Laboratories and small process shops run lasers, reactors, evaporators and vacuum equipment that must be held at a set temperature. Many have no cooling water at the bench, or may no longer run it to waste. They need a benchtop recirculating chiller: it pumps a mix of water and ethylene glycol through the user's equipment and back at a set temperature, and gives the heat to the room.

It runs for days unattended, often against a wall, beside other instruments. The user fills it standing, sees the level from the front, and connects two half-inch hoses of up to 3 m each. Dust and spilt coolant are normal. A technician should be able to open it on the bench with a screwdriver. A leak must not create a fire risk.

We are a maker of laboratory equipment with machining, sheet metal, welding, brazing, coating, electronics and assembly. Outside suppliers cover castings, forgings, mouldings in plastic and rubber, printed parts, springs, extrusions, glass, motors and refrigeration components.

| Subject | Target or limit |
|---|---|
| Volume | 1,500 a year |
| Works cost | at most 1,500 dollars |
| Cooling, room at 20 °C | 1,100 W at 20 °C, 600 W at 0 °C, 200 W at -15 °C |
| Set range; steadiness | -15 to +35 °C; ±0.5 K |
| Room | up to 32 °C |
| Pumping | 10 L/min at open ports; 0.8 bar at no flow |
| Coolant held at full mark | at least 2 L |
| User's connections | two 1/2 NPT female |
| Supply | 120 V, 60 Hz, 15 A outlet; 12 A continuous at most |
| Width x depth x height, without cord and hoses | 280 x 680 x 540 mm |
| Dry mass | 50 kg; two people lift it by grips that bear four times its weight |
| Knocks on a trolley, filled | 3 g |
| Monthly dust cleaning | no tools, pull under 80 N |
| Safety | IEC 61010-1 and 61010-2-011 |

The designer's answer:

**What the outlet and the room allow**

1. **Power budget.** The outlet gives 12 A. I allot 9.5 A to a compressor, 1.1 A to the pump, 1.0 A to the fan and 0.4 A to the 12 V supply: 12.0 A, with nothing spare. A 1/2 hp hermetic compressor fits. I expect 1,290 W of cooling at 20 °C, 750 W at 0 °C and 260 W at -20 °C. The heat to shed is 1,290 + 750 W of compressor input = 2,040 W.

2. **Refrigerant.** R452A does not burn, which matters in a cabinet with relays. Its high warming potential is the price. Propane would be kinder there, but brings the fire risk that the brief rules out.

**Holding temperature with little coolant**

3. **Run steadily and bypass.** The reservoir's 2.65 L stores about 10 kJ/K, so 1,290 W moves it 0.13 K/s. Switching the compressor within a 1 K band would mean a change every 8 s or so. Instead it runs on, and a solenoid valve leads hot gas to the evaporator when less cooling is wanted. This wastes power at part load.

4. **Pulsed expansion valve.** A capillary tube is cheaper, but its fixed bore can't suit a duty that varies from 1,290 to 260 W. The valve is pulsed to suit suction pressure and temperature.

**Two floors in a narrow cabinet**

5. **Reservoir above the machinery.** On one floor, grille, condenser and fan (202 mm), compressor (198), insulated reservoir (208) and pump (163) in line need 771 mm, against 680 allowed. Side by side, compressor and reservoir need at least 364 mm, against 280. So a deck 332 mm above the bench carries reservoir and electronics. The reservoir also floods the pump.

6. **Air in at the front, out at the sides.** A wall may stand behind. Each side has 54 louvres that open downwards, each about 74 x 5.1 mm. The top two rows open above the deck; the other 96 louvres give 0.037 m². At an estimated 490 m³/h the air leaves at 3.7 m/s. Instruments beside it can block them, as folded handles keep only 15.5 mm free; the gap to prescribe must be found by test.

**Shedding 2 kW**

7. **Four-row condenser.** Copper tube of 7.94 mm carries 81 aluminium fins per row at 2 mm pitch, on a face of 160 x 275 mm. I estimate 93 W/K, so it condenses 2,040 / 93 = 22 K above the room, or 54 °C in a 32 °C room. Two rows would give about 57 W/K and 36 K: 68 °C, beyond the 31 bar cut-out. One 180 mm fan draws through a sheet-steel shroud.

8. **One tube spacing.** Rows are 19.05 mm apart and staggered by 11 mm, so every neighbouring tube is 22 mm away. One hairpin and one return bend serve throughout.

9. **Pressure.** I take 45 bar as proof, 45 / 31 = 1.45 times the cut-out. In a bend of 0.6 mm wall and 11 mm radius, the hoop stress is 4.5 x 7.34 / (2 x 0.6) x 1.25 = 34 MPa; annealed copper breaks above 200. The compressor moves on rubber mounts, so its lines are looped.

**Coolant, cold and spills**

10. **Reservoir.** It is rotationally moulded HDPE, 184 x 212 x 108 mm with 4 mm walls. A welded stainless one has long seams to keep tight; a blow-moulding tool is dear for 1,500 a year. The level window spans about 2.3 to 2.9 L, so it calls for a refill before 2 L is reached. Some 0.9 L above the full mark takes what drains back from the user's hoses.

11. **Pump and ports.** A magnet-driven pump has no shaft seal to leak. Passages of 9.5 mm carry 13.2 L/min at 3.1 m/s. The brass ports are keyed in hexagonal holes in the rear panel, and their 27 mm hexagon takes a second spanner. A third port drains reservoir and pump; the open inlet drains the evaporator.

12. **Wet in front, live behind.** A rubber well catches drips round the cap. The deck has upturned edges, and a sealed wall 70 mm high separates reservoir from electronics. Spills leave by the hose holes, above the compressor. That its terminals and the live plugs stay dry there isn't shown: a spill test must decide whether they need a drip shield. Cold parts are lagged with closed-cell foam.

13. **Protection without software.** The evaporator thermostat and high-pressure switch lie in the compressor's own live lead. They work even with a welded relay.

**Opening, cleaning and lifting**

14. **Grille on ball studs.** Four spring catches hold the grille, which carries a washable foam filter. Screws would need a tool every month. Each catch leg presses with about 13 N at release: 8 x 13 x 0.5 (slope and friction) = 52 N.

15. **Sheet steel throughout.** Two thicknesses, 1.21 and 1.9 mm, with clinch nuts and 58 equal M4 x 6 screws, keep cost down without press tools. The thicker sheet carries the compressor, evaporator and front. Once grille, cap and well are off by hand, one screwdriver opens it: two screws free the cover, six each side.

16. **Folding handles.** They are of steel and sit outside the side panels, above the louvres, 292 mm behind the front. There lies the centre of mass: the parts' moments about the front come to about 11,140 kg mm, and 11,140 / 38.2 kg = 292 mm. Pocket handles would be flush, but the insulated reservoir leaves only 11 mm beside it on the right and a pocket is 22 mm deep. Behind the splash wall, 499 mm back, pockets would let the front hang down, and each person would need the other hand under the front of the base. A grip folded out takes 770 N at 50 mm from the panel: 38 N m, or 38 / 0.061 / 2 = 310 N on each of the two lower screws. Beyond its stop, each 8 mm arm of the grip bears 385 N x 34 mm = 13 N m, or 260 MPa. The modelled S235 steel yields at 235, so the grip must be ordered in S355. The 1.21 mm panel must still be worked out for this load, and a backing plate added if it yields.

**Making**

- Inner sheets, galvanised: punch or laser, then brake. One bend radius per gauge, holes clear of bends.
- Panels, cover, bezel, grille: the same in DC01, powder coated; earthing faces masked.
- Fins: pressed, with collars that set the pitch. Tubes: bent, laced, expanded, torch brazed; sockets stand clear of the end plate.
- Reservoir: rotational mould with round corners; openings drilled afterwards. Its neck and hose barbs are turned HDPE, spin welded.
- Cap, well: moulded with draft and no slides.
- Ports and ball studs: turned from hexagon bar.
- Filter and foam jacket: die cut.
- Bought: compressor, fan, pump, plate evaporator, valves, sensors, hoses, 12 V supply, inlet, breaker and folding handles.

**Assembly**

1. Press nuts and studs into the sheets.
2. Build and leak-test the condenser; screw it to the front frame, and this to the base. Mount the compressor, and the evaporator on its post.
3. Braze all lines and test them before any harness goes in. Lag; fit the pump.
4. Fit rear panel and deck with electronics; lay the power harness.
5. Fit reservoir, straps, splash wall and hoses.
6. Lay the signal harnesses; fit the bezel.
7. Evacuate, charge, run against a heat load.
8. Connect panel earths; fit panels, cover, cap and grille; test earthing and insulation.

**Check against the brief**

| Target | Verdict |
|---|---|
| 1,500 a year | not shown; brazing, assembly and test hours must be set against 29 a week; the cabinet's sheets need only turret tools, laser and brake |
| Cost | not costed; served by shared sheet gauges, one main screw, turned fittings and bought units; to be priced against 1,500 dollars before release |
| Cooling; set range; ±0.5 K | to be tested; estimates exceed all three duties |
| 32 °C room | to be tested; 27 bar estimated even at 35 °C, cut-out 31 |
| Pumping | to be tested; 13.2 L/min and 1.0 bar expected |
| 2 L at full mark | met, 2.65 L |
| 1/2 NPT ports | met, 1/2-14 female, threaded 15 mm deep |
| 12 A | not shown: allotted currents reach 12.0 A, no reserve; measure at full load in a 32 °C room, and take a smaller compressor if over |
| Size | met, 272 x 607 x 483 mm over folded handles, keys, ports and cap, within 280 x 680 x 540 |
| 50 kg | to be weighed; about 39 kg estimated |
| Grips | in line with the centre of mass, for a level lift; not met by S235 grips, which would bend, so S355 is needed; handles and their hold in the panels to be tested at 770 N each |
| 3 g | to be tested |
| Cleaning | no tools: met; pull to be tested, about 52 N |
| Safety | to be tested; grille holes 6.35 mm and louvre gaps 5.1 mm stop a 12 mm finger |

The supply's M3 x 3 screws enter it 1.8 mm, and past 2 mm a screw can touch live parts, so service must not fit longer ones; a label between them, under the deck, says so. At its long limit, 3.2 mm, even the right screw enters 2.0 mm, with nothing spare for thinner sheet, so each needs a 0.5 mm washer under its head, which isn't in the model yet. The suction sensor reads only to 13 bar. At standstill in a hot room it meets more, so it is bought with a proof pressure of 33 bar; R452A stays below that even at 60 °C.

design.py (build123d, millimetres) builds the pieces and their assembly, and ends with product, the parts list, where each made piece names the folder of its shop programs. Its other words: bodies: what moves as one, the first standing still; joins: how the copies of a body hold; joints: a tree, each at 0 in the pose drawn; holds_by: the pair that keeps a setting, or hand, or load; stops: copies that meet at the end of a range; order: each copy with the way it comes from, and how far; show: about six seconds of the product at work; comes_out: pulls right out; along: threaded on before the wire is fixed; beside: lies by the product; bends: pressed aside as the other moves; in_place: wound, tied or threaded where it sits; yearly: how many are made in a year; spec: the ratings, loads, sizes and flows of such a product; harnesses: wires and cables with their ends, holds and runs, cut to length; fills: oil, gas, sand, potting or vacuum in a vessel, not drawn. Part 1 of 3:

FILE: design.py
"""Benchtop recirculating chiller, 120 V, 1,290 W at 20 C."""
import math

from build123d import *


X, Y, Z = Vector(1, 0, 0), Vector(0, 1, 0), Vector(0, 0, 1)
SIDES, HANDS = (-1, 1), {-1: "Left", 1: "Right"}
UP = (Align.CENTER, Align.CENTER, Align.MIN)
DOWN = (Align.CENTER, Align.CENTER, Align.MAX)

# Cabinet. Its sheets and lines share one origin: on the bench, under the middle of the front.
T, PLATE = 1.21, 1.9  # 18 and 14 gauge steel; each bends with an inside radius of its thickness
HALF, DEPTH, TOP, FOOT_H = 120.5, 582, 476, 25
FRONT = 28  # depth of bezel and grille; the back of the front frame
BEZEL_Z, COVER_Z, SEAM = 388.5, 455.5, 0.6
BOTTOM, FLOOR = FOOT_H - T, FOOT_H + PLATE
FRAME_Y, REAR_Y = FRONT - PLATE, DEPTH - T  # outer faces of front frame and rear panel
INNER = 118.8  # half width of the chassis
RETURN, LIP, TAB = 20, 16, 99  # wide and narrow flanges; half width of those between the side panels
DECK = 332  # top of the deck
CLEAR, CLINCH = 5, {4: (5.4, 7.9), 5: (6.4, 8.7)}  # clearance hole for M4; shank and body of self-clinching nuts
MESH, MESH_PITCH, MESH_COUNT, MESH_Z = 6.35, 8.8, (23, 36), 209
STUD_X, STUD_PITCH = 111.5, 150.5
SCALLOP, SCALLOP_R = 10, 90
LOUVRE_L, LOUVRE_W, LOUVRE_H = 82, 12.5, 6.35  # flat-sided hoods, as the louvre tool forms them
LOUVRE_PITCH, LOUVRE_COUNT, LOUVRE_AT = (85.5, 15.65), (3, 18), (396, 228.5)
HANDLE, HANDLE_HOLES, HANDLE_AT = (140, 70, 2.5), (124, 52), (292, 411)  # in line with the centre of mass
HANDLE_PIVOT, GRIP_D, GRIP_REACH, GRIP_HALF = (20, 7.5), 8, 42, 50  # its folding grip
GUTTER, UPSTAND_Y, SEAL = 11, (45, 560), (12, 6)  # under each skirt of the cover: a ledge, its upstand and a foam seal
UPSTAND_TOP = TOP - T - 2 / 3 * SEAL[1]
FOOT_D, FOOT_SEAT = 28, 7
FEET = [(s * 99, y) for y in (143, 518) for s in SIDES]
LAMP_D, LAMPS = 6.35, [(s * 61, 100) for s in SIDES]

# Controls, as (x, z) on the front
OVERLAY, OVERLAY_Z, FILM = (234.5, 70), 432, 0.3
DISPLAY, DISPLAY_AT, DISPLAY_WINDOW = (50.3, 19, 8), (-60.9, 441), (51.7, 20)
LEVEL_AT, LEVEL_WINDOW = (96, 420.5), (7, 17)
DISPLAY_PANE, LEVEL_PANE, PANE_T = (55, 23), (15, 25), 1
KEY, KEY_H, KEY_HOLE = 11.5, 0.5, 10  # pillows embossed in the overlay
KEYS = {"set": (-18.9, 437.8), "up": (-3.9, 444.7), "down": (-3.9, 430.9), "power": (-3.9, 412.4)}
BUTTON_D, BUTTON_H, KEY_TRAVEL = 3.5, 10.5, 0.25
SIGNS = [(x, z) for x in (-92, -30) for z in (435, 447)]  # lamps behind the signs for heat, cool, C and F
BOARD_T, STANDOFF, STANDOFF_D = 1.6, 10, 4.2
PANEL_BOARD, PANEL_BOARD_AT, PANEL_PLUG = (116, 52), (-44.5, 431), (-32, -18)
PANEL_HOLES = [(s * 52, k * 22) for s in SIDES for k in SIDES]

# Filter and catches
FILTER, FILTER_GAP, RAIL_X = (204, 340, 12), 9, 103
BALL_D, BALL_NECK, BALL_HEX, BALL_BASE, BALL_TAP, BALL_Z = 7, 5, 7, 9, 6.8, 15.4
CLIP_T, CLIP_R, CLIP_W, CLIP_REACH = 0.46, 1.9, 10, 10
CLIP_LEG = [(6, CLIP_T / 2), (2.4, 11.5), (5, 15)]  # root, waist and flared tip

# Condenser and fan
TUBE_HOLE, TUBE_D, TUBE_PITCH, ROWS, LEVELS = 8.2, 8.25, 22, 4, 12  # annealed 5/16 tube is laced through the holes and expanded to TUBE_D
ROW_PITCH, FIN_W, FIN_T, FIN_PITCH, FINS = TUBE_PITCH * math.cos(math.radians(30)), 19, 0.15, 2, 81
COIL_W, COIL_H = (FINS - 1) * FIN_PITCH + FIN_T, (LEVELS + 0.5) * TUBE_PITCH
FIN_HOLES = [(0, (level + 0.5) * TUBE_PITCH - COIL_H / 2) for level in range(LEVELS)]
COIL_MID, COIL_Y, COIL_Z, SHROUD_Y, SHROUD_HALF = -4, 32, 50, 134, 96
TUBES = [(COIL_Y + (row + 0.5) * ROW_PITCH, COIL_Z + COIL_H - (level + 1 - row % 2 / 2) * TUBE_PITCH)
         for level in range(LEVELS) for row in range(ROWS)[::1 if level % 2 else -1]]  # as the refrigerant meets them
TUBE_END, HAIRPIN_LEG, RETURN_LEG = 93, 181, 11  # the cups stand well clear of the end plate, for the torch
FAN_S, FAN_T, FAN_BORE, FAN_HUB, FAN_PITCH, GUARD_T = 180, 65, 174, 76, 152, 1.8
FAN_AT = Vector(COIL_MID, SHROUD_Y + T, COIL_Z + COIL_H / 2)

# Refrigerant circuit, whose lines lie in one plane and enter their sockets from the right
LINE_D, LINE_WALL, LINE_R, LINE_X = 7.94, 0.6, 16, 104
SUCTION_D, SUCTION_WALL, SUCTION_R = 9.52, 0.7, 19
SOCKET, BRAZE_GAP, LINK, TEE, VALVE, DRIER = 8, 0.08, 30, 16, 32, 45  # tee, valve, drier: from middle to mouth
POT, POT_AT, POT_FEET, MOUNT_H, MOUNT_PLAY, MOUNT_SLEEVE = (150, 190, 185), Vector(-5, 312, FLOOR), (120, 170), 22, 1.5, 9.5
STUB_X, DISCHARGE, SUCTION = 78, (259, 200), (365, 190)
GAUGE_STUB, FLARE_D, FLARE_PITCH, FLARE_L, SENSOR_L = (42, 95, 150), 11.11, 1.27, 8, 36  # 1/4 SAE flare, 7/16-20 UNF
EVAP, EVAP_PORTS, EVAP_STUB, EVAP_BOSS, EVAP_STUDS, FOAM = (76, 206, 32), (42, 172), 26, 10, 80, 6
HOT_Z, LIQUID_Z, HOT_GAS_Z = TUBES[0][1], TUBES[-1][1], 170  # the valves' coils have room to lift off
EVAP_AT, THERMOSTAT_AT, THERMOSTAT = Vector(-6, 484, LIQUID_Z + EVAP_PORTS[1] / 2), (0, 50, EVAP[2] + EVAP_BOSS), (16, 10)
EVAP_TOP, POST_X = LIQUID_Z + EVAP_PORTS[1], EVAP_AT.X - FOAM
GAS_Y, WATER_Y = EVAP_AT.Y - EVAP_PORTS[0] / 2, EVAP_AT.Y + EVAP_PORTS[0] / 2
GAP = LINK - 2 * SOCKET
RISER_Y, MIX_Y, HOT_VALVE_Y = 208, 400, 300
LOOP_Y, LOOP_Z, SUCTION_Z = 320, 270, 310  # loops let the compressor move on its mounts
SWITCH_Y, SWITCH_L, PROBE = RISER_Y - 2 * TEE - GAP, 60, 3
FEED_VALVE_Y = MIX_Y - TEE - GAP - VALVE
DRIER_Y = FEED_VALVE_Y - VALVE - GAP - DRIER
VALVE_BODY, VALVE_L, VALVE_STEM, VALVE_LUG = 18, 28, 12, 16
PIPE_CLIP_H, PIPE_CLIP_T, PIPE_CLIP_REACH = 5.2, 2.4, 12  # it holds the warm side of the expansion valve
BRACKET_X, BRACKET_Y = LINE_X - PIPE_CLIP_H, (284, 312)
COIL_X, EVAP_X = TUBE_END - SOCKET, EVAP_AT.X + EVAP[2] + EVAP_STUB - SOCKET
LINES = {
    "Discharge line": [(STUB_X - SOCKET, *DISCHARGE), (LINE_X, *DISCHARGE), (LINE_X, DISCHARGE[0], LOOP_Z), (LINE_X, LOOP_Y, LOOP_Z),
                       (LINE_X, LOOP_Y, HOT_Z), (LINE_X, RISER_Y + TEE - SOCKET, HOT_Z)],
    "Condenser line": [(LINE_X, SWITCH_Y - TEE + SOCKET, HOT_Z), (LINE_X, *TUBES[0]), (COIL_X, *TUBES[0])],
    "Liquid line": [(COIL_X, *TUBES[-1]), (LINE_X, *TUBES[-1]), (LINE_X, DRIER_Y - DRIER + SOCKET, LIQUID_Z)],
    "Feed line": [(LINE_X, MIX_Y + TEE - SOCKET, LIQUID_Z), (LINE_X, GAS_Y, LIQUID_Z), (EVAP_X, GAS_Y, LIQUID_Z)],
    "Hot gas line": [(LINE_X, RISER_Y, HOT_Z - TEE + SOCKET), (LINE_X, RISER_Y, HOT_GAS_Z), (LINE_X, HOT_VALVE_Y - VALVE + SOCKET, HOT_GAS_Z)],
    "Bypass line": [(LINE_X, HOT_VALVE_Y + VALVE - SOCKET, HOT_GAS_Z), (LINE_X, MIX_Y, HOT_GAS_Z), (LINE_X, MIX_Y, LIQUID_Z + TEE - SOCKET)]}
LINE_RADII = {name: TUBE_PITCH / 2 if name in ("Condenser line", "Liquid line") else LINE_R for name in LINES}
SUCTION_LINE = [(EVAP_X, GAS_Y, EVAP_TOP), (LINE_X, GAS_Y, EVAP_TOP), (LINE_X, GAS_Y, SUCTION_Z), (LINE_X, SUCTION[0], SUCTION_Z),
                (LINE_X, *SUCTION), (STUB_X - SOCKET, *SUCTION)]

# Fill cap
CAP_AT, CAP_D, CAP_TOP, CAP_RIB, CAP_RIB_R = (18, 210), 52, TOP + 1, 6, 40
CAP_H, CAP_WALL, GASKET, GASKET_SET = 13, 2.5, 2, 1.6
VENT_D, VENT_AT = 1.5, (0, 4, CAP_H - CAP_WALL)  # the reservoir breathes beside the rib
NECK_D, NECK_PITCH, NECK_BORE, NECK_PILOT, NECK_THREAD, NECK_FUNNEL = 45, 3, 34, 40, 9, 3
WELL_D, WELL_WALL = 84, 2

# Coolant circuit
JACKET, SLEEVE_BORE, SLEEVE_OD, COLLAR = 12, 19, 37, 30  # closed-cell foam round the reservoir, the hoses and the stubs
TANK, TANK_AT, TANK_WALL, TANK_R = (184, 212, 108), Vector(4, 169, DECK + JACKET), 4, 12
TANK_TOP, TANK_FRONT = TANK_AT.Z + TANK[2], TANK_AT.Y - TANK[1] / 2
HOSE, HOSE_OD, HOSE_R, BARB, BORE, FLANGE = 12.7, 19.5, 25, 22, 9.5, 3
NECK_H, WELL_H = CAP_TOP - CAP_WALL - GASKET_SET - TANK_TOP, TOP - TANK_TOP - FLANGE
STRAP_W, STRAP_X, STRAP_Y, STRAP_Z = 12, [TANK_AT.X + s * 62 for s in SIDES], TANK[1] / 2 + JACKET + 12, TANK_TOP + 0.75 * JACKET
SIGHT, SIGHT_OD, SIGHT_R, SIGHT_BARB = 6.35, 9.5, 19, 17
SIGHT_X, SIGHT_Z, SIGHT_TURN, SIGHT_FRONT, SIGHT_TOP, SIGHT_HOLES = 78, (398, 434), 38, 9, 442, [(85, 398), (85, 437)]
OUTLET, INFLOW = (-50, 244), (30, 244)  # in the reservoir's floor
DIFFUSER_D, DIFFUSER_H, DIFFUSER_RIM, DIFFUSER_Z = 16, 17, 24, -TANK_WALL - BORE / 2
PUMP_AT, PUMP_AXIS, VOLUTE, ELBOW_D = Vector(-66, 452, FLOOR), 88, (74, 30), 18
PUMP_EYE, PUMP_INLET, PUMP_OUTLET, PUMP_TAIL, PUMP_DRAIN = 36, PUMP_AXIS + 27, PUMP_AXIS + 42, 18, 25
HOSE_Z, OUTLET_X, OUTLET_Z, INLET_X, DRAIN_Z, FLOW_Z, FLOW_L, FLOW_HEAD = 295, -80, 282, 84, FLOOR + PUMP_DRAIN, 218, 30, 24
PORT_HEX, PORT_L, PORT_M, PORT_PITCH, PORT_SHANK, PORT_RELIEF = 27, 25, 20, 1.5, 14, 3
PORT_KEY, PORT_KEY_H = 24, 1  # a hexagon spigot keys and centres each port in the panel
NPT_MOUTH, NPT_TAPER, NPT_PITCH, NPT_DEPTH, NPT_DRILL, NPT_DRILLED = 21.22, 1 / 16, 1.814, 15, 18.26, 20  # 1/2-14 NPT, ASME B1.20.1
NPT_D = round(NPT_MOUTH - NPT_TAPER * NPT_DEPTH, 2)  # the thread is cut with its taper, and drawn at the major diameter of its small end
PORTS = [(OUTLET_X, OUTLET_Z), (INLET_X, LIQUID_Z), (PUMP_AT.X, DRAIN_Z)]  # the inlet empties the evaporator, the drain all the rest
TANK_END, PORT_END, EVAP_END = TANK_AT.Z - FLANGE - 2, REAR_Y - PORT_SHANK - 2, EVAP_AT.X + EVAP[2] + EVAP_BOSS + 2
EYE = (PUMP_AT.X, PUMP_AT.Y - PUMP_EYE)
HOSES = {
    "Pump hose": [(*OUTLET, TANK_END), (*OUTLET, HOSE_Z), (*EYE, HOSE_Z), (*EYE, FLOOR + PUMP_INLET + 2)],
    "Sensor hose": [(OUTLET_X, PUMP_AT.Y, FLOOR + PUMP_OUTLET + 2), (OUTLET_X, PUMP_AT.Y, FLOW_Z - FLOW_L / 2 - 2)],
    "Outlet hose": [(OUTLET_X, PUMP_AT.Y, FLOW_Z + FLOW_L / 2 + 2), (OUTLET_X, PUMP_AT.Y, OUTLET_Z), (OUTLET_X, PORT_END, OUTLET_Z)],
    "Inlet hose": [(INLET_X, PORT_END, LIQUID_Z), (INLET_X, WATER_Y, LIQUID_Z), (EVAP_END, WATER_Y, LIQUID_Z)],
    "Return hose": [(EVAP_END, WATER_Y, EVAP_TOP), (INLET_X, WATER_Y, EVAP_TOP), (INLET_X, WATER_Y, HOSE_Z), (INFLOW[0], 420, HOSE_Z),
                    (*INFLOW, HOSE_Z), (*INFLOW, TANK_END)],
    "Drain hose": [(PUMP_AT.X, PUMP_AT.Y + PUMP_TAIL + 2, DRAIN_Z), (PUMP_AT.X, PORT_END, DRAIN_Z)]}
SLEEVES = {name: points for name, points in HOSES.items() if name != "Sensor hose"}
SLEEVES["Outlet hose"] = [HOSES["Sensor hose"][0], *HOSES["Outlet hose"][1:]]  # one sleeve from the pump to the outlet
SIGHT_TUBE = [(SIGHT_X, TANK_FRONT - FLANGE - 1, SIGHT_Z[0]), (SIGHT_X, SIGHT_TURN, SIGHT_Z[0]), (LEVEL_AT[0], SIGHT_FRONT, SIGHT_Z[0]),
              (LEVEL_AT[0], SIGHT_FRONT, SIGHT_TOP), (SIGHT_X, SIGHT_TURN, SIGHT_Z[1]), (SIGHT_X, TANK_FRONT - FLANGE - 1, SIGHT_Z[1])]

# Electrics on the deck, behind a splash wall, and on the rear panel
WALL_Y, WALL_H = 311, 70
BOARD, BOARD_AT = (120, 130), Vector(-53, 393, DECK - T + STANDOFF)
BOARD_HOLES = [(s * 55, k * 59) for s in SIDES for k in SIDES] + [(0, 8)]
MAINS = {name: (17 * k - 42, 57) for k, name in enumerate(("pump", "fan", "supply", "mains", "compressor"))}
PLUGS = {"12 V": (53.5, 12.73), "valves": (53.5, -7), "probes": (54, -26), "sensor": (54, -43),
         "panel": (-32, -59), "level lamp": (-6, -59), "left lamp": (8, -59), "right lamp": (22, -59)}
SUPPLY, SUPPLY_AT, SUPPLY_HOLES, SUPPLY_PITCH = (82, 99, 30), Vector(58, 462, DECK), (62, 74), 9.5
SUPPLY_SCREW_IN = 2  # a screw that enters the supply's base further can touch live parts
SUPPLY_LABEL = (44, 20)  # it says so, between the screws
INLET_CUT, INLET_AT, BREAKER_CUT, BREAKER_AT = (27.5, 20), (-5, 385), (30.2, 22.2), (-55, 385)  # IEC 60320 C14
RING_T, LOCK_T, EARTH_TAB_ROOT, EARTH_TAB_ANGLE = 0.8, 0.9, 6, 30  # ring terminal, lock washer, and the bent tab on each cover
BLADE, BLADE_PITCH = (6.3, 0.8, 8), 10  # push-on tabs
TIE_MOUNT, TIE_SLOT, TIE_HOLE, TIE_CAP_H = (10, 8, 4.5), (4.4, 1.8), 4.8, 8  # for ties 3.6 wide
TRUNK_X = -98  # the mains wires run under the deck on the left, the signals on the right
BUSH, PLUG_BUSH = (20, 15, 25), (35, 28, 42)  # grommets: hole, bore and rim
DECK_BUSHES, FRAME_BUSH = [(TRUNK_X, 490), (78, 345)], tuple(Vector(PANEL_BOARD_AT) + PANEL_PLUG)[:2]  # mains and low voltage; opposite the display's plug

# The spare cord, coiled beside the cabinet
CORD_D, CORD_AT, CORD_R, CORD_TURNS, TWIST_TIE = 9, (272, 300), 74, 6, (4, 0.8)
HANK_D = 3 * CORD_D  # its turns lie in a ring inside two twist ties
CONNECTOR_L, PLUG_L, BEND_RELIEF = 36, 34, 18


def at(point, way, across=None):
    """A place at point whose z axis points along way."""
    return Plane(origin=point, x_dir=across, z_dir=way).location


def lifted(seats, z):
    return [seat * Pos(0, 0, z) for seat in seats]


def point(place, x=0, y=0, z=0):
    return (place * Pos(x, y, z)).position


def hank(turns):
    """The middle of the spare cord's turns, so far round its coil; z runs along them."""
    return Pos(*CORD_AT, HANK_D / 2 + TWIST_TIE[1]) * Rot(Z=360 * turns) * at(-X * CORD_R, -Y, -X)


def behind(seats, grip):
    """The places of nuts that lie grip under the screws' heads."""
    return [seat * Rot(X=180) for seat in lifted(seats, -grip)]


# Screw seats: the face under the head, z out of the work
BASE_FRONT = [at((s * 55, FRAME_Y, 38), -Y) for s in SIDES]
BASE_REAR = [at((x, REAR_Y, 38), Y) for x in (-20, 55)]
DECK_FRONT = [at((s * 55, FRAME_Y, DECK + 10), -Y) for s in SIDES]
DECK_REAR = [at((s * 55, REAR_Y, DECK + 10), Y) for s in SIDES]
DECK_POST = [at((POST_X + 16, EVAP_AT.Y + s * 18, DECK), Z) for s in SIDES]
POST_FOOT = [at((POST_X + 16, EVAP_AT.Y + s * 18, FOOT_H), -Z) for s in SIDES]
COIL_FRONT = {s: [at((COIL_MID + s * (SHROUD_HALF - 7), FRAME_Y, z), -Y) for z in (82, 295)] for s in SIDES}
COIL_REAR = {s: [at((COIL_MID + s * (SHROUD_HALF - 7), SHROUD_Y + T, z), Y) for z in (82, 295)] for s in SIDES}
FAN_SEATS = [at(FAN_AT + (s * FAN_PITCH / 2, -T, k * FAN_PITCH / 2), -Y) for s in SIDES for k in SIDES]
GUARD_SEATS = [at(seat.position + Y * (T + FAN_T + GUARD_T), Y) for seat in FAN_SEATS]
PUMP_SEATS = [at(PUMP_AT + (s * 24, y, -PLATE), -Z) for s in SIDES for y in (45, 88)]
BRACKET_FOOT = [at((BRACKET_X - 12, sum(BRACKET_Y) / 2 + s * 7, FOOT_H), -Z) for s in SIDES]
VALVE_SEAT = at((BRACKET_X + T, HOT_VALVE_Y, HOT_GAS_Z - VALVE_LUG), X)
PIPE_CLIP_SEAT = at((BRACKET_X + PIPE_CLIP_T, DRIER_Y + DRIER + GAP / 2, LIQUID_Z - PIPE_CLIP_REACH), X, Z)
WALL_SEATS = [at((s * 70, WALL_Y + 9, DECK + T), Z) for s in SIDES]
STRAP_SEATS = [at((x, TANK_AT.Y + s * STRAP_Y, DECK + T), Z) for x in STRAP_X for s in SIDES]
BEZEL_LOW = [at((s * 70, FRAME_Y - T, BEZEL_Z - 9), -Y) for s in SIDES]
BEZEL_HIGH = [at((s * 70, FRONT, TOP - 11), Y) for s in SIDES]  # the cover hooks over these heads
SIDE_FRONT = {s: [at((s * 109, FRAME_Y, z), -Y) for z in (40, 180, 320)] for s in SIDES}
SIDE_REAR = {s: [at((s * 109, DEPTH, z), Y) for z in (40, 210, 430)] for s in SIDES}
COVER_REAR = [at((s * 70, DEPTH, TOP - 12), Y) for s in SIDES]
HANDLE_SEATS = {s: [at((s * (HALF + HANDLE[2]), HANDLE_AT[0] + j * HANDLE_HOLES[0] / 2, HANDLE_AT[1] + k * HANDLE_HOLES[1] / 2), s * X)
                    for j in SIDES for k in SIDES] for s in SIDES}
CLIP_SEATS = [at((s * (STUD_X - CLIP_REACH), FRAME_Y - CLIP_T, MESH_Z + k * STUD_PITCH), -Y, -s * X) for s in SIDES for k in SIDES]
FOOT_SEATS = [at((x, y, FOOT_H - FOOT_SEAT), -Z) for x, y in FEET]
SUPPLY_SEATS = [at(SUPPLY_AT + (s * SUPPLY_HOLES[0] / 2, k * SUPPLY_HOLES[1] / 2, -T), -Z) for s in SIDES for k in SIDES]
# Self-clinching nuts, by the sheet that holds them
NUTS = {"Base": behind(BASE_FRONT, 2 * PLATE) + behind(BASE_REAR, T + PLATE),
        "Front frame": behind(BEZEL_LOW, T + PLATE) + behind(CLIP_SEATS, CLIP_T + PLATE),
        "Rear panel": behind(SIDE_REAR[-1] + SIDE_REAR[1] + COVER_REAR, 2 * T),
        "Deck": behind(DECK_FRONT, PLATE + T) + behind(DECK_REAR + STRAP_SEATS + WALL_SEATS, 2 * T),
        "Post": behind(POST_FOOT, 2 * PLATE) + behind(DECK_POST, T + PLATE),
        "Valve bracket": behind(BRACKET_FOOT, 2 * PLATE) + behind([VALVE_SEAT], T + PLATE) + behind([PIPE_CLIP_SEAT], PIPE_CLIP_T + PLATE),
        "Bezel": behind(BEZEL_HIGH, PLATE + T),
        **{f"{side} panel": behind(SIDE_FRONT[s], PLATE + T) + behind(HANDLE_SEATS[s], HANDLE[2] + T) for s, side in HANDS.items()},
        **{f"{side} end plate": behind(COIL_FRONT[s], PLATE + T) + behind(COIL_REAR[s], 2 * T) for s, side in HANDS.items()}}
FOOT_NUTS = behind(FOOT_SEATS, FOOT_SEAT + PLATE)
# Earth studs, one for each lead, at the face that its terminal lies on; x is the way that the lead leaves
DECK_EARTHS = {**{name: at((-25 * k, 540, DECK), Z, -Y) for k, name in enumerate(("inlet", "compressor", "fan", "pump"))},
               "supply": at((25, 556, DECK), Z, X), **{side: at((s * 102, 556, DECK), Z, -s * X) for s, side in HANDS.items()}}
FRAME_EARTH, COVER_EARTH = at((30, FRONT, 420), Y, -Z), at((0, FRONT + T, TOP - 11), Y, -X)
SIDE_EARTH = {s: at((s * (HALF - GUTTER), 540, UPSTAND_TOP - 7), -s * X, Y - 2 * Z) for s in SIDES}
# Tie mounts, by the sheet that holds them; x runs along the wires. None pierces the deck where spills gather
TIES = {"Base": {"drier": at((82, 255, FLOOR), Z, Y), "right lamp": at((82, 170, FLOOR), Z, Y), "left lamp": at((-25, 150, FLOOR), Z, X)},
        "Front frame": {"frame left": at((-65, FRONT, 362), Y, X), "frame right": at((70, FRONT, 362), Y, X)},
        "Post": {"post": at((POST_X - PLATE, 500, 288), -X, Z)},
        "Valve bracket": {"bracket": at((BRACKET_X - PLATE, 298, 120), -X, Z)},
        "Shroud": {"shroud left": at((-65, SHROUD_Y + T, 305), Y, X), "shroud right": at((55, SHROUD_Y + T, 305), Y, X)},
        "Splash wall": {"wall": at((-85, WALL_Y + T / 2, 388), Y, Z)},
        "Deck": {"terminals": at((-44, 492, DECK), Z, X), "supply": at((20, 526, DECK), Z, X), "12 V rear": at((108, 490, DECK), Z, Y),
                 "12 V front": at((60, 402, DECK), Z, X), "plugs": at((36, 350, DECK), Z, X),
                 "trunk rear": at((TRUNK_X, 420, DECK - T), -Z, Y), "trunk middle": at((TRUNK_X, 336, DECK - T), -Z, Y)}}
TIE_STUD = at((TRUNK_X, 235, DECK), -Z, Y)  # there a flush stud closes its hole, and carries the mount
TIE_CAP_SEAT = TIE_STUD * Pos(0, 0, T + TIE_CAP_H)
# Where wires meet the bought units, in each unit's own coordinates; z is the way out
POT_LEAD, PUMP_LEAD = at((-POT[0] / 2 - 14, 37, 118), Y, Z), at((0, 95, PUMP_AXIS + 44), Z, X)
FAN_LEAD, FAN_SOCKET = at((0, -FAN_S / 2 - 4, FAN_T - 14), -Y, X), at((FAN_S / 2 + 6, 0, FAN_T - 14), X, Z)
VALVE_TABS, SWITCH_TABS, LAMP_LEAD = at((0, 15, 40), Y, X), at((0, 0, SWITCH_L), Z, X), at((0, 0, -12), -Z)
SUPPLY_SCREWS = {name: at(((k - 2) * SUPPLY_PITCH, SUPPLY[1] / 2 - 7, 17), Z, Y) for k, name in enumerate(("live", "neutral", "earth", "minus", "plus"))}
INLET_TABS, INLET_PITCH = {name: at((0, y, -16), -Z, X) for name, y in (("poles", -4), ("earth", 5))}, 14
BREAKER_TABS, BREAKER_PITCH = {name: at((x, 0, -22), -Z, -Y) for name, x in (("line", -6), ("load", 6))}, 11
EARTH_TAB = Pos(EARTH_TAB_ROOT, 0, RING_T / 2) * Rot(Y=-EARTH_TAB_ANGLE) * at((2, 0, 0), X, Y)
# Studs, standoffs and other parts that stand in a sheet: its far face, z through it
GRILLE_STUDS = [at((s * STUD_X, 0, MESH_Z + k * STUD_PITCH), Y, X) for k in (-1, 1, 0) for s in SIDES]
POT_STUDS = [Pos(POT_AT + (s * POT_FEET[0] / 2, k * POT_FEET[1] / 2, -PLATE)) for s in SIDES for k in SIDES]
EVAP_SEATS = [at((POST_X - PLATE, EVAP_AT.Y, EVAP_AT.Z + s * EVAP_STUDS / 2), -X) for s in SIDES]
PANEL_POSTS = [at((PANEL_BOARD_AT[0] + x, 0, PANEL_BOARD_AT[1] + z), Y) for x, z in PANEL_HOLES]
BOARD_POSTS = [Pos(BOARD_AT + (x, y, -STANDOFF)) for x, y in BOARD_HOLES]
PORT_SEATS = [at((x, REAR_Y, z), Y, Z) for x, z in PORTS]
LAMP_SEATS = [at((x, y, FOOT_H), -Z) for x, y in LAMPS] + [at((LEVEL_AT[0], FRAME_Y, LEVEL_AT[1]), -Y)]
TANK_BARBS = [at((*place, TANK_AT.Z), -Z, Y) for place in (OUTLET, INFLOW)]
SIGHT_BARBS = [at((SIGHT_X, TANK_FRONT, z), -Y) for z in SIGHT_Z]
PROBE_SEAT, FAN_PROBE_SEAT = at((68, GAS_Y, EVAP_TOP), X, Y), at((LINE_X, 170, LIQUID_Z), Y, X)  # on the suction and the liquid line


def slab(x, y, z, mode=Mode.ADD):
    """A block between two values on each axis."""
    with Locations((sum(x) / 2, sum(y) / 2, sum(z) / 2)):
        Box(abs(x[1] - x[0]), abs(y[1] - y[0]), abs(z[1] - z[0]), mode=mode)


def pierce(seats, d=CLEAR, reach=5):
    with Locations(*seats):
        Cylinder(d / 2, 2 * reach, mode=Mode.SUBTRACT)


def nut_holes(sheet):
    pierce(NUTS[sheet], CLINCH[4][0])


def tie_holes(sheet):
    pierce(TIES[sheet].values(), TIE_HOLE)


def flange(corner, inward, way, width, height, t=T, ears=0):
    """A square bend and its leg. corner: the middle of the sharp outside edge; ears widen the leg past the bend."""
    section = Plane(origin=corner, x_dir=inward, z_dir=inward.cross(way))
    with BuildPart() as fold:
        with BuildSketch(section):
            with Locations((2 * t, 2 * t)):
                Circle(2 * t)
                Circle(t, mode=Mode.SUBTRACT)
            Rectangle(2 * t, 2 * t, align=Align.MIN, mode=Mode.INTERSECT)
        extrude(amount=width / 2, both=True)
        with Locations(section.location * Pos(t / 2, height / 2 + t)):
            Box(t, height - 2 * t, width + 2 * ears)
    return fold.part


def strip(plane, points, width, t=T, r=T):
    """A bent strip, by the corners of its middle line on plane."""
    with BuildPart() as bent:
        with BuildSketch(plane):
            with BuildLine():
                FilletPolyline(*points, radius=r + t / 2)
            trace(line_width=t)
        extrude(amount=width / 2, both=True)
    return bent.part


def tube(points, d, bore, r):
    with BuildPart() as pipe:
        with BuildLine() as path:
            FilletPolyline(*points, radius=r) if len(points) > 2 else Line(*points)
        with BuildSketch(Plane(origin=points[0], z_dir=Vector(points[1]) - points[0])):
            Circle(d / 2)
            if bore:
                Circle(bore / 2, mode=Mode.SUBTRACT)
        sweep(path=path.line)
    return pipe.part


def turned(*points):
    """A body of revolution about z, from (radius, z) corners."""
    with BuildPart() as body:
        with BuildSketch(Plane.XZ):
            Polygon(*points, align=None)
        revolve(axis=Axis.Z)
    return body.part


def barb_profile(hose=HOSE, length=BARB):
    """A hose tail from its root to its tip."""
    r = hose / 2
    return [(r, 0), (r, length - 7), (r + 0.5, length - 5.5), (r + 0.5, length - 4.5), (r - 0.3, length)]


def barb():
    return turned((BORE / 2, 0), *barb_profile(), (BORE / 2, BARB))


# ---- Cabinet

def make_base():
    y0, y1, past_drain = FRONT + 2 * PLATE, REAR_Y - T - 2 * PLATE, PUMP_AT.X + 30
    with BuildPart() as base:
        slab((2 * PLATE - INNER, INNER - 2 * PLATE), (y0, y1), (FOOT_H, FLOOR))
        for s in SIDES:
            add(flange((s * INNER, (y0 + y1) / 2, FOOT_H), -s * X, Z, y1 - y0, 25, PLATE))
        add(flange((0, FRONT, FOOT_H), Y, Z, 2 * TAB, RETURN, PLATE))
        add(flange(((TAB + past_drain) / 2, REAR_Y - T, FOOT_H), -Y, Z, TAB - past_drain, RETURN, PLATE))
        nut_holes("Base")
        pierce(FOOT_NUTS, CLINCH[5][0])
        pierce(PUMP_SEATS + POST_FOOT + BRACKET_FOOT)
        pierce(POT_STUDS, 6)
        pierce(LAMP_SEATS[:2], LAMP_D)
        tie_holes("Base")
    return base.part


def make_front_frame():
    with BuildPart() as frame:
        slab((-INNER, INNER), (FRAME_Y, FRONT), (BOTTOM, TOP - T - SEAM))
        slab((COIL_MID - COIL_W / 2, COIL_MID + COIL_W / 2), (FRAME_Y, FRONT), (COIL_Z, COIL_Z + COIL_H), Mode.SUBTRACT)
        pierce(BASE_FRONT + DECK_FRONT + BEZEL_HIGH + [seat for s in SIDES for seat in COIL_FRONT[s] + SIDE_FRONT[s]])
        nut_holes("Front frame")
        pierce(LAMP_SEATS[2:], LAMP_D)
        pierce([at((x, FRONT, z), Y) for x, z in SIGHT_HOLES], SIGHT_OD + 6.5)
        pierce([at((FRAME_BUSH[0], FRONT, FRAME_BUSH[1]), Y)], PLUG_BUSH[0])
        pierce([FRAME_EARTH], 4)
        tie_holes("Front frame")
    return frame.part


def make_rear_panel():
    half = HALF - 2 * T
    with BuildPart() as panel:
        slab((-half, half), (REAR_Y - T, REAR_Y), (FOOT_H + SEAM, TOP - 3 * T))
        add(flange((0, REAR_Y, TOP - T), -Z, -Y, 2 * half, LIP))
        pierce(BASE_REAR + DECK_REAR)
        nut_holes("Rear panel")
        with BuildSketch(*PORT_SEATS):
            RegularPolygon(PORT_KEY / 2 + 0.1, 6, major_radius=False)
        extrude(amount=-T, mode=Mode.SUBTRACT)
        for (x, z), cut in ((INLET_AT, INLET_CUT), (BREAKER_AT, BREAKER_CUT)):
            with Locations(at((x, REAR_Y, z), Y, X)):
                Box(*cut, 4 * T, mode=Mode.SUBTRACT)
    return panel.part


def make_deck():
    y0, y1, under = FRONT + 2 * T, REAR_Y - 3 * T, DECK - T
    with BuildPart() as deck:
        slab((2 * T - INNER, INNER - 2 * T), (y0, y1), (under, DECK))
        for s in SIDES:
            add(flange((s * INNER, (y0 + y1) / 2, under), -s * X, Z, y1 - y0, LIP))
        add(flange((0, FRONT, under), Y, Z, 2 * TAB, RETURN))
        add(flange((0, REAR_Y - T, under), -Y, Z, 2 * TAB, RETURN))
        nut_holes("Deck")
        pierce(DECK_POST)
        pierce(SUPPLY_SEATS, 3.6)
        pierce(BOARD_POSTS, STANDOFF_D)
        pierce([*DECK_EARTHS.values(), TIE_STUD], 4)
        tie_holes("Deck")
        pierce([Pos(*bush, DECK) for bush in DECK_BUSHES], BUSH[0])
        pierce(TANK_BARBS, SLEEVE_OD + 7, 2 * JACKET)
    return deck.part


def make_splash_wall():  # its foot and ends are bedded in sealant, so that spills leave by the hose holes
    low, high = DECK + T / 2, DECK + WALL_H
    with BuildPart() as wall:
        add(strip(Plane.YZ, [(WALL_Y + LIP, low), (WALL_Y, low), (WALL_Y, high), (WALL_Y - 12, high)], 2 * (INNER - 2 * T)))
        pierce(WALL_SEATS)
        tie_holes("Splash wall")
    return wall.part


def make_post():  # carries the evaporator and props the deck
    x, low, high = POST_X - PLATE / 2, FLOOR + PLATE / 2, DECK - T - PLATE / 2
    with BuildPart() as post:
        add(strip(Plane.XZ.offset(-EVAP_AT.Y), [(x + 28, low), (x, low), (x, high), (x + 28, high)], 60, PLATE, PLATE))
        pierce(EVAP_SEATS, 7)
        nut_holes("Post")
        tie_holes("Post")
    return post.part


def make_valve_bracket():  # takes the valves' weight off the copper lines
    (y0, y1), z0, top = BRACKET_Y, FLOOR + 2 * PLATE, HOT_GAS_Z - VALVE_BODY / 2 - 0.5
    with BuildPart() as bracket:
        slab((BRACKET_X - PLATE, BRACKET_X), (y0, y1), (z0, top))
        add(flange((BRACKET_X, (y0 + y1) / 2, FLOOR), Z, -X, y1 - y0, RETURN, PLATE))
        add(flange((BRACKET_X, y1 + 2 * PLATE, (z0 + top) / 2), -Y, -X, top - z0, 13, PLATE))
        nut_holes("Valve bracket")
        tie_holes("Valve bracket")
    return bracket.part


def louvre():
    with BuildPart() as hood:
        with BuildSketch(Plane.YZ):
            Polygon((-LOUVRE_W / 2, 0), (LOUVRE_W / 2, 0), (-LOUVRE_W / 2, LOUVRE_H), align=None)
        extrude(amount=LOUVRE_L / 2, both=True)
        with BuildSketch(Plane.XZ):
            Trapezoid(LOUVRE_L, LOUVRE_H, 45, align=(Align.CENTER, Align.MIN))
        extrude(amount=LOUVRE_W, both=True, mode=Mode.INTERSECT)
    return hood.part


def side_panel(s):
    top, x = COVER_Z - SEAM, s * HALF
    (y0, y1), (z0, z1) = (FRONT + 2 * T, DEPTH - 2 * T), (BOTTOM + 2 * T, top - 2 * T)
    field, hood = Plane(origin=(x, *LOUVRE_AT), x_dir=s * Y, z_dir=s * X), louvre()
    with BuildPart() as panel:
        slab((x, x - s * T), (y0, y1), (z0, z1))
        for y, inward in ((FRONT, Y), (DEPTH, -Y)):
            add(flange((x, y, (z0 + z1) / 2), inward, -s * X, z1 - z0, RETURN))
        add(flange((x, (y0 + y1) / 2, BOTTOM), Z, -s * X, y1 - y0, RETURN))
        add(flange((x, (y0 + y1) / 2, top), -Z, -s * X, y1 - y0, GUTTER - 2 * T))
        add(flange((x - s * GUTTER, sum(UPSTAND_Y) / 2, top - T), s * X, Z, UPSTAND_Y[1] - UPSTAND_Y[0], UPSTAND_TOP - top + T))  # keeps spills out
        for foot_x, y in FEET[max(s, 0)::2]:  # the bottom flange passes the feet
            slab((0, s * (abs(foot_x) + FOOT_D / 2 + 0.5)), (y - FOOT_D / 2 - 1, y + FOOT_D / 2 + 1), (BOTTOM, FOOT_H), Mode.SUBTRACT)
        for z in (MESH_Z - STUD_PITCH, MESH_Z + STUD_PITCH):  # the front flange passes the nuts of the catches
            slab((0, s * (STUD_X - CLIP_REACH + 6)), (FRONT, FRONT + T), (z - 8, z + 8), Mode.SUBTRACT)
        nut_holes(f"{HANDS[s]} panel")
        pierce(SIDE_REAR[s])
        pierce([SIDE_EARTH[s]], 4)
        for sink, mode in ((0, Mode.ADD), (T, Mode.SUBTRACT)):
            with Locations(field.offset(-sink)), GridLocations(*LOUVRE_PITCH, *LOUVRE_COUNT):
                add(hood, mode=mode)
    return panel.part


def make_right_panel():
    return side_panel(1)


def make_left_panel():  # the mirror of the right one
    return side_panel(-1)


def make_cover():
    y0, y1, half, drop = FRONT + 2 * T, DEPTH - 2 * T, HALF - 2 * T, TOP - COVER_Z
    with BuildPart() as cover:
        slab((-half, half), (y0, y1), (TOP - T, TOP))
        for s in SIDES:
            add(flange((s * HALF, (y0 + y1) / 2, TOP), -s * X, -Z, y1 - y0, drop, ears=2 * T))
        for y, inward in ((FRONT, Y), (DEPTH, -Y)):
            add(flange((0, y, TOP), inward, -Z, 2 * half, drop, ears=0.9))
        pierce(COVER_REAR)
        pierce([Pos(0, 0, 0.3) * seat for seat in BEZEL_HIGH], 8.6)  # the seals lift these holes against the screws' heads
        pierce([COVER_EARTH], 4)
        pierce([Pos(*CAP_AT, TOP)], WELL_D)
    return cover.part


def make_cover_seal():
    with BuildPart() as seal:
        slab((-SEAL[0] / 2, SEAL[0] / 2), UPSTAND_Y, (-SEAL[1], 0))
    return seal.part


def make_bezel():
    z0, z1, half = BEZEL_Z + 2 * T, TOP - 2 * T, HALF - 2 * T
    with BuildPart() as bezel:
        slab((-half, half), (0, T), (z0, z1))
        for s in SIDES:
            add(flange((s * HALF, 0, (z0 + z1) / 2), -s * X, Y, z1 - z0, FRONT - SEAM, ears=2 * T))
        for z, inward in ((TOP, -Z), (BEZEL_Z, Z)):
            add(flange((0, 0, z), inward, Y, 2 * half, FRAME_Y - 2 * T, ears=0.9))
        for z in (TOP, BEZEL_Z + T):  # two lips lie on the frame
            add(flange((0, FRAME_Y, z), -Y, -Z, 2 * half + 1.8, LIP + 2))
        nut_holes("Bezel")
        pierce(BEZEL_LOW)
        pierce(PANEL_POSTS, STANDOFF_D)
        with BuildSketch(Plane.XZ):
            for place, (w, h) in ((DISPLAY_AT, DISPLAY_PANE), (LEVEL_AT, LEVEL_PANE)):
                with Locations(place):
                    Rectangle(w + 1, h + 1)
            with Locations(*KEYS.values()):
                Circle(KEY_HOLE / 2)
            with Locations(*SIGNS):
                Circle(1.5)
        extrude(amount=-T, mode=Mode.SUBTRACT)
    return bezel.part


def make_grille():
    top, depth, half = BEZEL_Z - T, FRONT - SEAM, HALF - 2 * T
    z0, z1 = BOTTOM + 2 * T, top - 2 * T
    with BuildPart() as grille:
        slab((-half, half), (0, T), (z0, z1))
        for s in SIDES:
            add(flange((s * HALF, 0, (z0 + z1) / 2), -s * X, Y, z1 - z0, depth, ears=2 * T))
        add(flange((0, 0, BOTTOM), Z, Y, 2 * half, FRAME_Y, ears=0.9))  # stops on the frame
        add(flange((0, 0, top), -Z, Y, 2 * half, depth - SCALLOP, ears=0.9))
        pierce([at((0, depth - SCALLOP + SCALLOP_R, top), X)], 2 * SCALLOP_R, HALF)  # finger scallops
        slab((-50, 50), (depth - SCALLOP, FRAME_Y - T), (top - T, top))  # a tongue stops on the bezel's lip
        pierce(GRILLE_STUDS, 4)
        with Locations(at((0, 0, MESH_Z), Y, X)), GridLocations(MESH_PITCH, MESH_PITCH, *MESH_COUNT):
            Box(MESH, MESH, 4 * T, mode=Mode.SUBTRACT)
    return grille.part


def make_filter_rail():  # its stud holes lie on the y axis
    web, lip = RAIL_X - STUD_X, FILTER_GAP + T / 2
    with BuildPart() as rail:
        add(strip(Plane.XZ, [(6, T / 2), (web, T / 2), (web, lip), (web - 10, lip)], FILTER[1]))
        pierce(GridLocations(0, STUD_PITCH, 1, 3).locations)
    return rail.part


def make_filter():  # open reticulated polyurethane foam, 20 pores an inch
    with BuildPart() as foam:
        Box(*FILTER, align=UP)
    return foam.part


def make_ball_stud():
    with BuildPart() as stud:
        with BuildSketch():
            RegularPolygon(BALL_HEX / 2, 6, major_radius=False)
        extrude(amount=BALL_BASE)
        Cylinder(BALL_NECK / 2, BALL_Z, align=UP)
        with Locations((0, 0, BALL_Z)):
            Sphere(BALL_D / 2)
        add(turned((0, 0), (2, 0), (2, BALL_TAP), (1.65, BALL_TAP), (1.65, BALL_TAP + 1.2), (0, BALL_TAP + 2.2)), mode=Mode.SUBTRACT)  # M4
    return stud.part


def make_catch():  # its screw hole lies on the z axis
    with BuildPart() as catch:
        add(strip(Plane.YZ.offset(-CLIP_REACH), [(-y, z) for y, z in CLIP_LEG[::-1]] + CLIP_LEG, CLIP_W, CLIP_T, CLIP_R))
        slab((-CLIP_REACH, 0), (-3, 3), (0, CLIP_T))
        slab((-4, 5), (-5, 5), (0, CLIP_T))
        pierce([Pos()], 4.5)
    return catch.part


def make_handle():  # its back lies on z = 0; the grip turns in a barrel, and two stops hold it square to the panel
    (w, h, t), (y, z), r = HANDLE, HANDLE_PIVOT, GRIP_D / 2
    barrel = at((0, y, z), X)
    with BuildPart() as handle:
        with BuildSketch():
            RectangleRounded(w, h, 6)
        extrude(amount=t)
        with Locations(barrel):
            Cylinder(r + 2.2, 2 * (GRIP_HALF - GRIP_D - 1))
        for s in SIDES:
            slab((s * (GRIP_HALF - 6), s * (GRIP_HALF + 6)), (y + r + 0.05, y + 12), (0, z + 8))
        pierce([barrel], GRIP_D + 0.1, GRIP_HALF - GRIP_D)
        pierce(GridLocations(*HANDLE_HOLES, 2, 2).locations)
    return handle.part


def make_handle_bail():  # the grip, one bent rod, drawn folded
    y, z = HANDLE_PIVOT
    half = [(22, y, z), (GRIP_HALF, y, z), (GRIP_HALF, y - GRIP_REACH, z)]
    return tube([(-a, b, c) for a, b, c in half] + half[::-1], GRIP_D, 0, GRIP_D)


# ---- Controls

KEY_PLACES = [(x, z - OVERLAY_Z) for x, z in KEYS.values()]
WINDOWS = {name: ((x, z - OVERLAY_Z), size) for name, (x, z), size in (("display", DISPLAY_AT, DISPLAY_WINDOW), ("level", LEVEL_AT, LEVEL_WINDOW))}


def pillows(z):
    """The keys, as they rise from a face at z."""
    with BuildPart() as keys:
        with BuildSketch(Plane.XY.offset(z)), Locations(*KEY_PLACES):
            RectangleRounded(KEY, KEY, 1)
        extrude(amount=KEY_H, taper=45)
    return keys.part


def make_overlay():
    with BuildPart() as overlay:
        with BuildSketch():
            Rectangle(*OVERLAY)
            for place, size in WINDOWS.values():
                with Locations(place):
                    RectangleRounded(*size, 0.8, mode=Mode.SUBTRACT)
        extrude(amount=FILM)
        add(pillows(FILM))
        add(pillows(0), mode=Mode.SUBTRACT)
    return overlay.part


def make_window_film():  # the overlay's clear backing runs unbroken over both windows and carries the panes
    with BuildPart() as film:
        Box(*OVERLAY, FILM, align=UP)
        pierce([Pos(place) for place in KEY_PLACES], KEY_HOLE)
    return film.part

def pane(size):
    with BuildPart() as sheet:
        Box(*size, PANE_T, align=UP)
    return sheet.part


def make_display_pane():
    return pane(DISPLAY_PANE)


def make_level_pane():
    return pane(LEVEL_PANE)


def board(size, holes):
    with BuildPart() as laminate:
        Box(*size, BOARD_T, align=UP)
        pierce([Pos(hole) for hole in holes], 3.2)
    return laminate.part


def make_display_board():
    return board(PANEL_BOARD, PANEL_HOLES)


def make_control_board():
    return board(BOARD, BOARD_HOLES)


# ---- Condenser and refrigerant lines

def make_fins():  # the stack for one row of tubes, along z; every second one is turned end for end
    with BuildPart() as fins:
        with Locations(*[(0, 0, k * FIN_PITCH) for k in range(FINS)]):
            Box(FIN_W, COIL_H, FIN_T, align=UP)
        with Locations(*FIN_HOLES):  # each fin's collars reach the next
            Cylinder(TUBE_HOLE / 2 + FIN_T, COIL_W, align=UP)
            Cylinder(TUBE_HOLE / 2, COIL_W, align=UP, mode=Mode.SUBTRACT)
    return fins.part


def end_plate(s):
    x, top, low = COIL_MID + s * COIL_W / 2, COIL_Z + COIL_H, COIL_Z + 18
    with BuildPart() as plate:
        slab((x, x + s * T), (FRONT + 2 * T, SHROUD_Y - 2 * T), (COIL_Z, top))
        for y, inward in ((FRONT, Y), (SHROUD_Y, -Y)):
            add(flange((x, y, (low + top) / 2), inward, s * X, top - low, SHROUD_HALF - COIL_W / 2))
        pierce([at((x, y, z), X) for y, z in TUBES], TUBE_HOLE)
        nut_holes(f"{HANDS[s]} end plate")
    return plate.part


def make_right_end_plate():
    return end_plate(1)


def make_left_end_plate():
    return end_plate(-1)


def u_bend(leg):
    """Its open ends lie on z = 0, its legs along z."""
    r = TUBE_PITCH / 2
    with BuildPart() as bend:
        with BuildLine(Plane.XZ) as path:
            Line((-r, 0), (-r, leg))
            ThreePointArc((-r, leg), (0, leg + r), (r, leg))
            Line((r, leg), (r, 0))
        with BuildSketch(), Locations((-r, 0)):
            Circle(LINE_D / 2)
            Circle(LINE_D / 2 - LINE_WALL, mode=Mode.SUBTRACT)
        sweep(path=path.line)
    return bend.part


def make_hairpin():  # as it is expanded in the fins, with a flared cup on each end; the wall keeps its section
    plain, cup = LINE_D - 2 * LINE_WALL, LINE_D + BRAZE_GAP
    metal = LINE_D ** 2 - plain ** 2
    expanded = math.sqrt(TUBE_D ** 2 - metal)
    bores = [(cup + 0.6, 0), (cup, 1), (cup, SOCKET), (expanded, SOCKET + 2), (expanded, HAIRPIN_LEG - 2), (plain, HAIRPIN_LEG)]
    leg = turned(*[(d / 2, z) for d, z in bores], *[(math.sqrt(d ** 2 + metal) / 2, z) for d, z in bores[::-1]])
    with BuildPart() as hairpin:
        add(u_bend(HAIRPIN_LEG))
        split(bisect_by=Plane.XY.offset(HAIRPIN_LEG))
        with GridLocations(TUBE_PITCH, 0, 2, 1):
            add(leg)
    return hairpin.part


def make_return_bend():
    return u_bend(RETURN_LEG)


def make_shroud():
    y = SHROUD_Y + T
    with BuildPart() as shroud:
        slab((COIL_MID - SHROUD_HALF, COIL_MID + SHROUD_HALF), (SHROUD_Y, y), (COIL_Z + T, COIL_Z + COIL_H - T))
        for z, inward in ((COIL_Z - T, Z), (COIL_Z + COIL_H + T, -Z)):
            add(flange((COIL_MID, y, z), inward, -Y, COIL_W - 1, y - FRONT - 0.5))
        pierce(FAN_SEATS + COIL_REAR[-1] + COIL_REAR[1])
        pierce([at(FAN_AT, Y)], FAN_BORE)
        tie_holes("Shroud")
    return shroud.part


def make_line(name):
    return tube(LINES[name], LINE_D, LINE_D - 2 * LINE_WALL, LINE_RADII[name])


def make_suction_line():
    return tube(SUCTION_LINE, SUCTION_D, SUCTION_D - 2 * SUCTION_WALL, SUCTION_R)


def make_link():
    return tube([(0, 0, 0), (0, 0, LINK)], LINE_D, LINE_D - 2 * LINE_WALL, 0)


# ---- Reservoir and ports

def tank_body(inset=0):
    with BuildPart() as body:
        with Locations(TANK_AT + Z * TANK[2] / 2):
            Box(*[size - 2 * inset for size in TANK])
        fillet(body.edges(), TANK_R - inset)
    return body.part


TANK_HOLES = [(seat, DIFFUSER_D) for seat in TANK_BARBS] + [(seat, 6) for seat in SIGHT_BARBS] + [(Pos(*CAP_AT, TANK_TOP), NECK_PILOT)]


def make_tank():
    with BuildPart() as tank:
        add(tank_body())
        add(tank_body(TANK_WALL), mode=Mode.SUBTRACT)
        for seat, d in TANK_HOLES:
            pierce([seat], d, TANK_WALL + 1)
    return tank.part


def make_tank_barb():  # spin welded in the floor; its shut head turns the flow sideways, against a vortex or a fountain
    head, cone = DIFFUSER_D / 2 - 0.1, BORE / 2 * math.tan(math.radians(31))
    with BuildPart() as fitting:
        add(turned((0, -DIFFUSER_H), (head, -DIFFUSER_H), (head, 0), (DIFFUSER_RIM / 2, 0), (DIFFUSER_RIM / 2, FLANGE),
                   *[(r, z + FLANGE) for r, z in barb_profile()], (BORE / 2, FLANGE + BARB), (BORE / 2, DIFFUSER_Z + 1), (0, DIFFUSER_Z + 1 - cone)))
        pierce([at(Z * DIFFUSER_Z, X)], BORE - 0.5, DIFFUSER_D)
    return fitting.part


def make_tank_wrap():  # closed-cell nitrile foam, like the pads, with its glued seam at the left
    with BuildPart() as wrap:
        with BuildSketch(Plane(origin=TANK_AT - Z * JACKET)):
            RectangleRounded(TANK[0] + 2 * JACKET, TANK[1] + 2 * JACKET, TANK_R + JACKET)
            RectangleRounded(*TANK[:2], TANK_R, mode=Mode.SUBTRACT)
            Rectangle(TANK[0], 0.2, align=(Align.MAX, Align.CENTER), mode=Mode.SUBTRACT)
        extrude(amount=STRAP_Z - DECK)
        pierce(SIGHT_BARBS, JACKET, JACKET + 1)
    return wrap.part


def pad(holes, d):
    with BuildPart() as foam:
        with BuildSketch():
            RectangleRounded(*TANK[:2], TANK_R)
        extrude(amount=JACKET)
        pierce([Pos(x - TANK_AT.X, y - TANK_AT.Y) for x, y in holes], d, JACKET)
    return foam.part


def make_floor_pad():
    return pad([OUTLET, INFLOW], SLEEVE_OD)


def make_top_pad():
    return pad([CAP_AT], WELL_D - 3)


def make_strap():  # squeezes the top pad by a quarter
    leg, top = TANK[1] / 2 + JACKET + T / 2, STRAP_Z + T / 2 - DECK
    half = [(leg, top), (leg, T / 2), (STRAP_Y + 6, T / 2)]
    with BuildPart() as strap:
        add(strip(Plane.YZ, [(-y, z) for y, z in half[::-1]] + half, STRAP_W))
        pierce([Pos(0, s * STRAP_Y) for s in SIDES])
    return strap.part


NECK_OUTSIDE = [(NECK_D / 2 - 1.5, NECK_H), (NECK_D / 2, NECK_H - 1.5), (NECK_D / 2, FLANGE), (NECK_D / 2 + 4, FLANGE), (NECK_D / 2 + 4, 0),
                (NECK_PILOT / 2 - 0.1, 0), (NECK_PILOT / 2 - 0.1, -TANK_WALL)]


def make_neck():  # spin welded on the tank; its narrow rim sinks into the gasket at a hand's torque
    return turned((NECK_BORE / 2, NECK_H - NECK_FUNNEL), (NECK_BORE / 2 + NECK_FUNNEL, NECK_H), *NECK_OUTSIDE, (NECK_BORE / 2, -TANK_WALL))


def make_cap():  # its rim lies on z = 0
    with BuildPart() as cap:
        with BuildSketch():
            Circle(CAP_D / 2)
            with PolarLocations(CAP_D / 2 + 1.2, 24):  # flutes for the fingers
                Circle(2, mode=Mode.SUBTRACT)
        extrude(amount=CAP_H, taper=1)
        with BuildSketch(Plane.XY.offset(CAP_H)):
            Rectangle(CAP_D, 2.2)
        rib = extrude(amount=CAP_RIB + 1, taper=2, mode=Mode.PRIVATE)
        with Locations(at((0, 0, CAP_H + CAP_RIB - CAP_RIB_R), Y)):
            arch = Cylinder(CAP_RIB_R, CAP_D, mode=Mode.PRIVATE)
        add(rib & arch)
        Cylinder(NECK_D / 2, CAP_H - CAP_WALL, align=UP, mode=Mode.SUBTRACT)  # M45 x 3
        pierce([Pos(VENT_AT)], VENT_D, CAP_WALL)
    return cap.part


def make_cap_gasket():
    return make_round(NECK_D + 0.1, GASKET, NECK_BORE)


def make_well():  # a rubber dish that keeps spills out of the cabinet; its floor lies on z = 0
    r, lip, rim, w = WELL_D / 2, NECK_D / 2 - 0.7, WELL_H, WELL_WALL
    return turned((lip, 0), (r - 1.5, 0), (r, rim), (r + 4, rim), (r + 4, rim + 1), (r - w, rim + 1), (r - w - 1.5, w), (lip, w))


PORT_OUTSIDE = [(r, -PORT_SHANK - z) for r, z in barb_profile()[::-1]] + [
    (PORT_M / 2 - 1.2, -PORT_SHANK), (PORT_M / 2, 1.2 - PORT_SHANK), (PORT_M / 2, -PORT_KEY_H - PORT_RELIEF),
    (PORT_M / 2 - 1.2, -PORT_KEY_H - PORT_RELIEF), (PORT_M / 2 - 1.2, 0)]
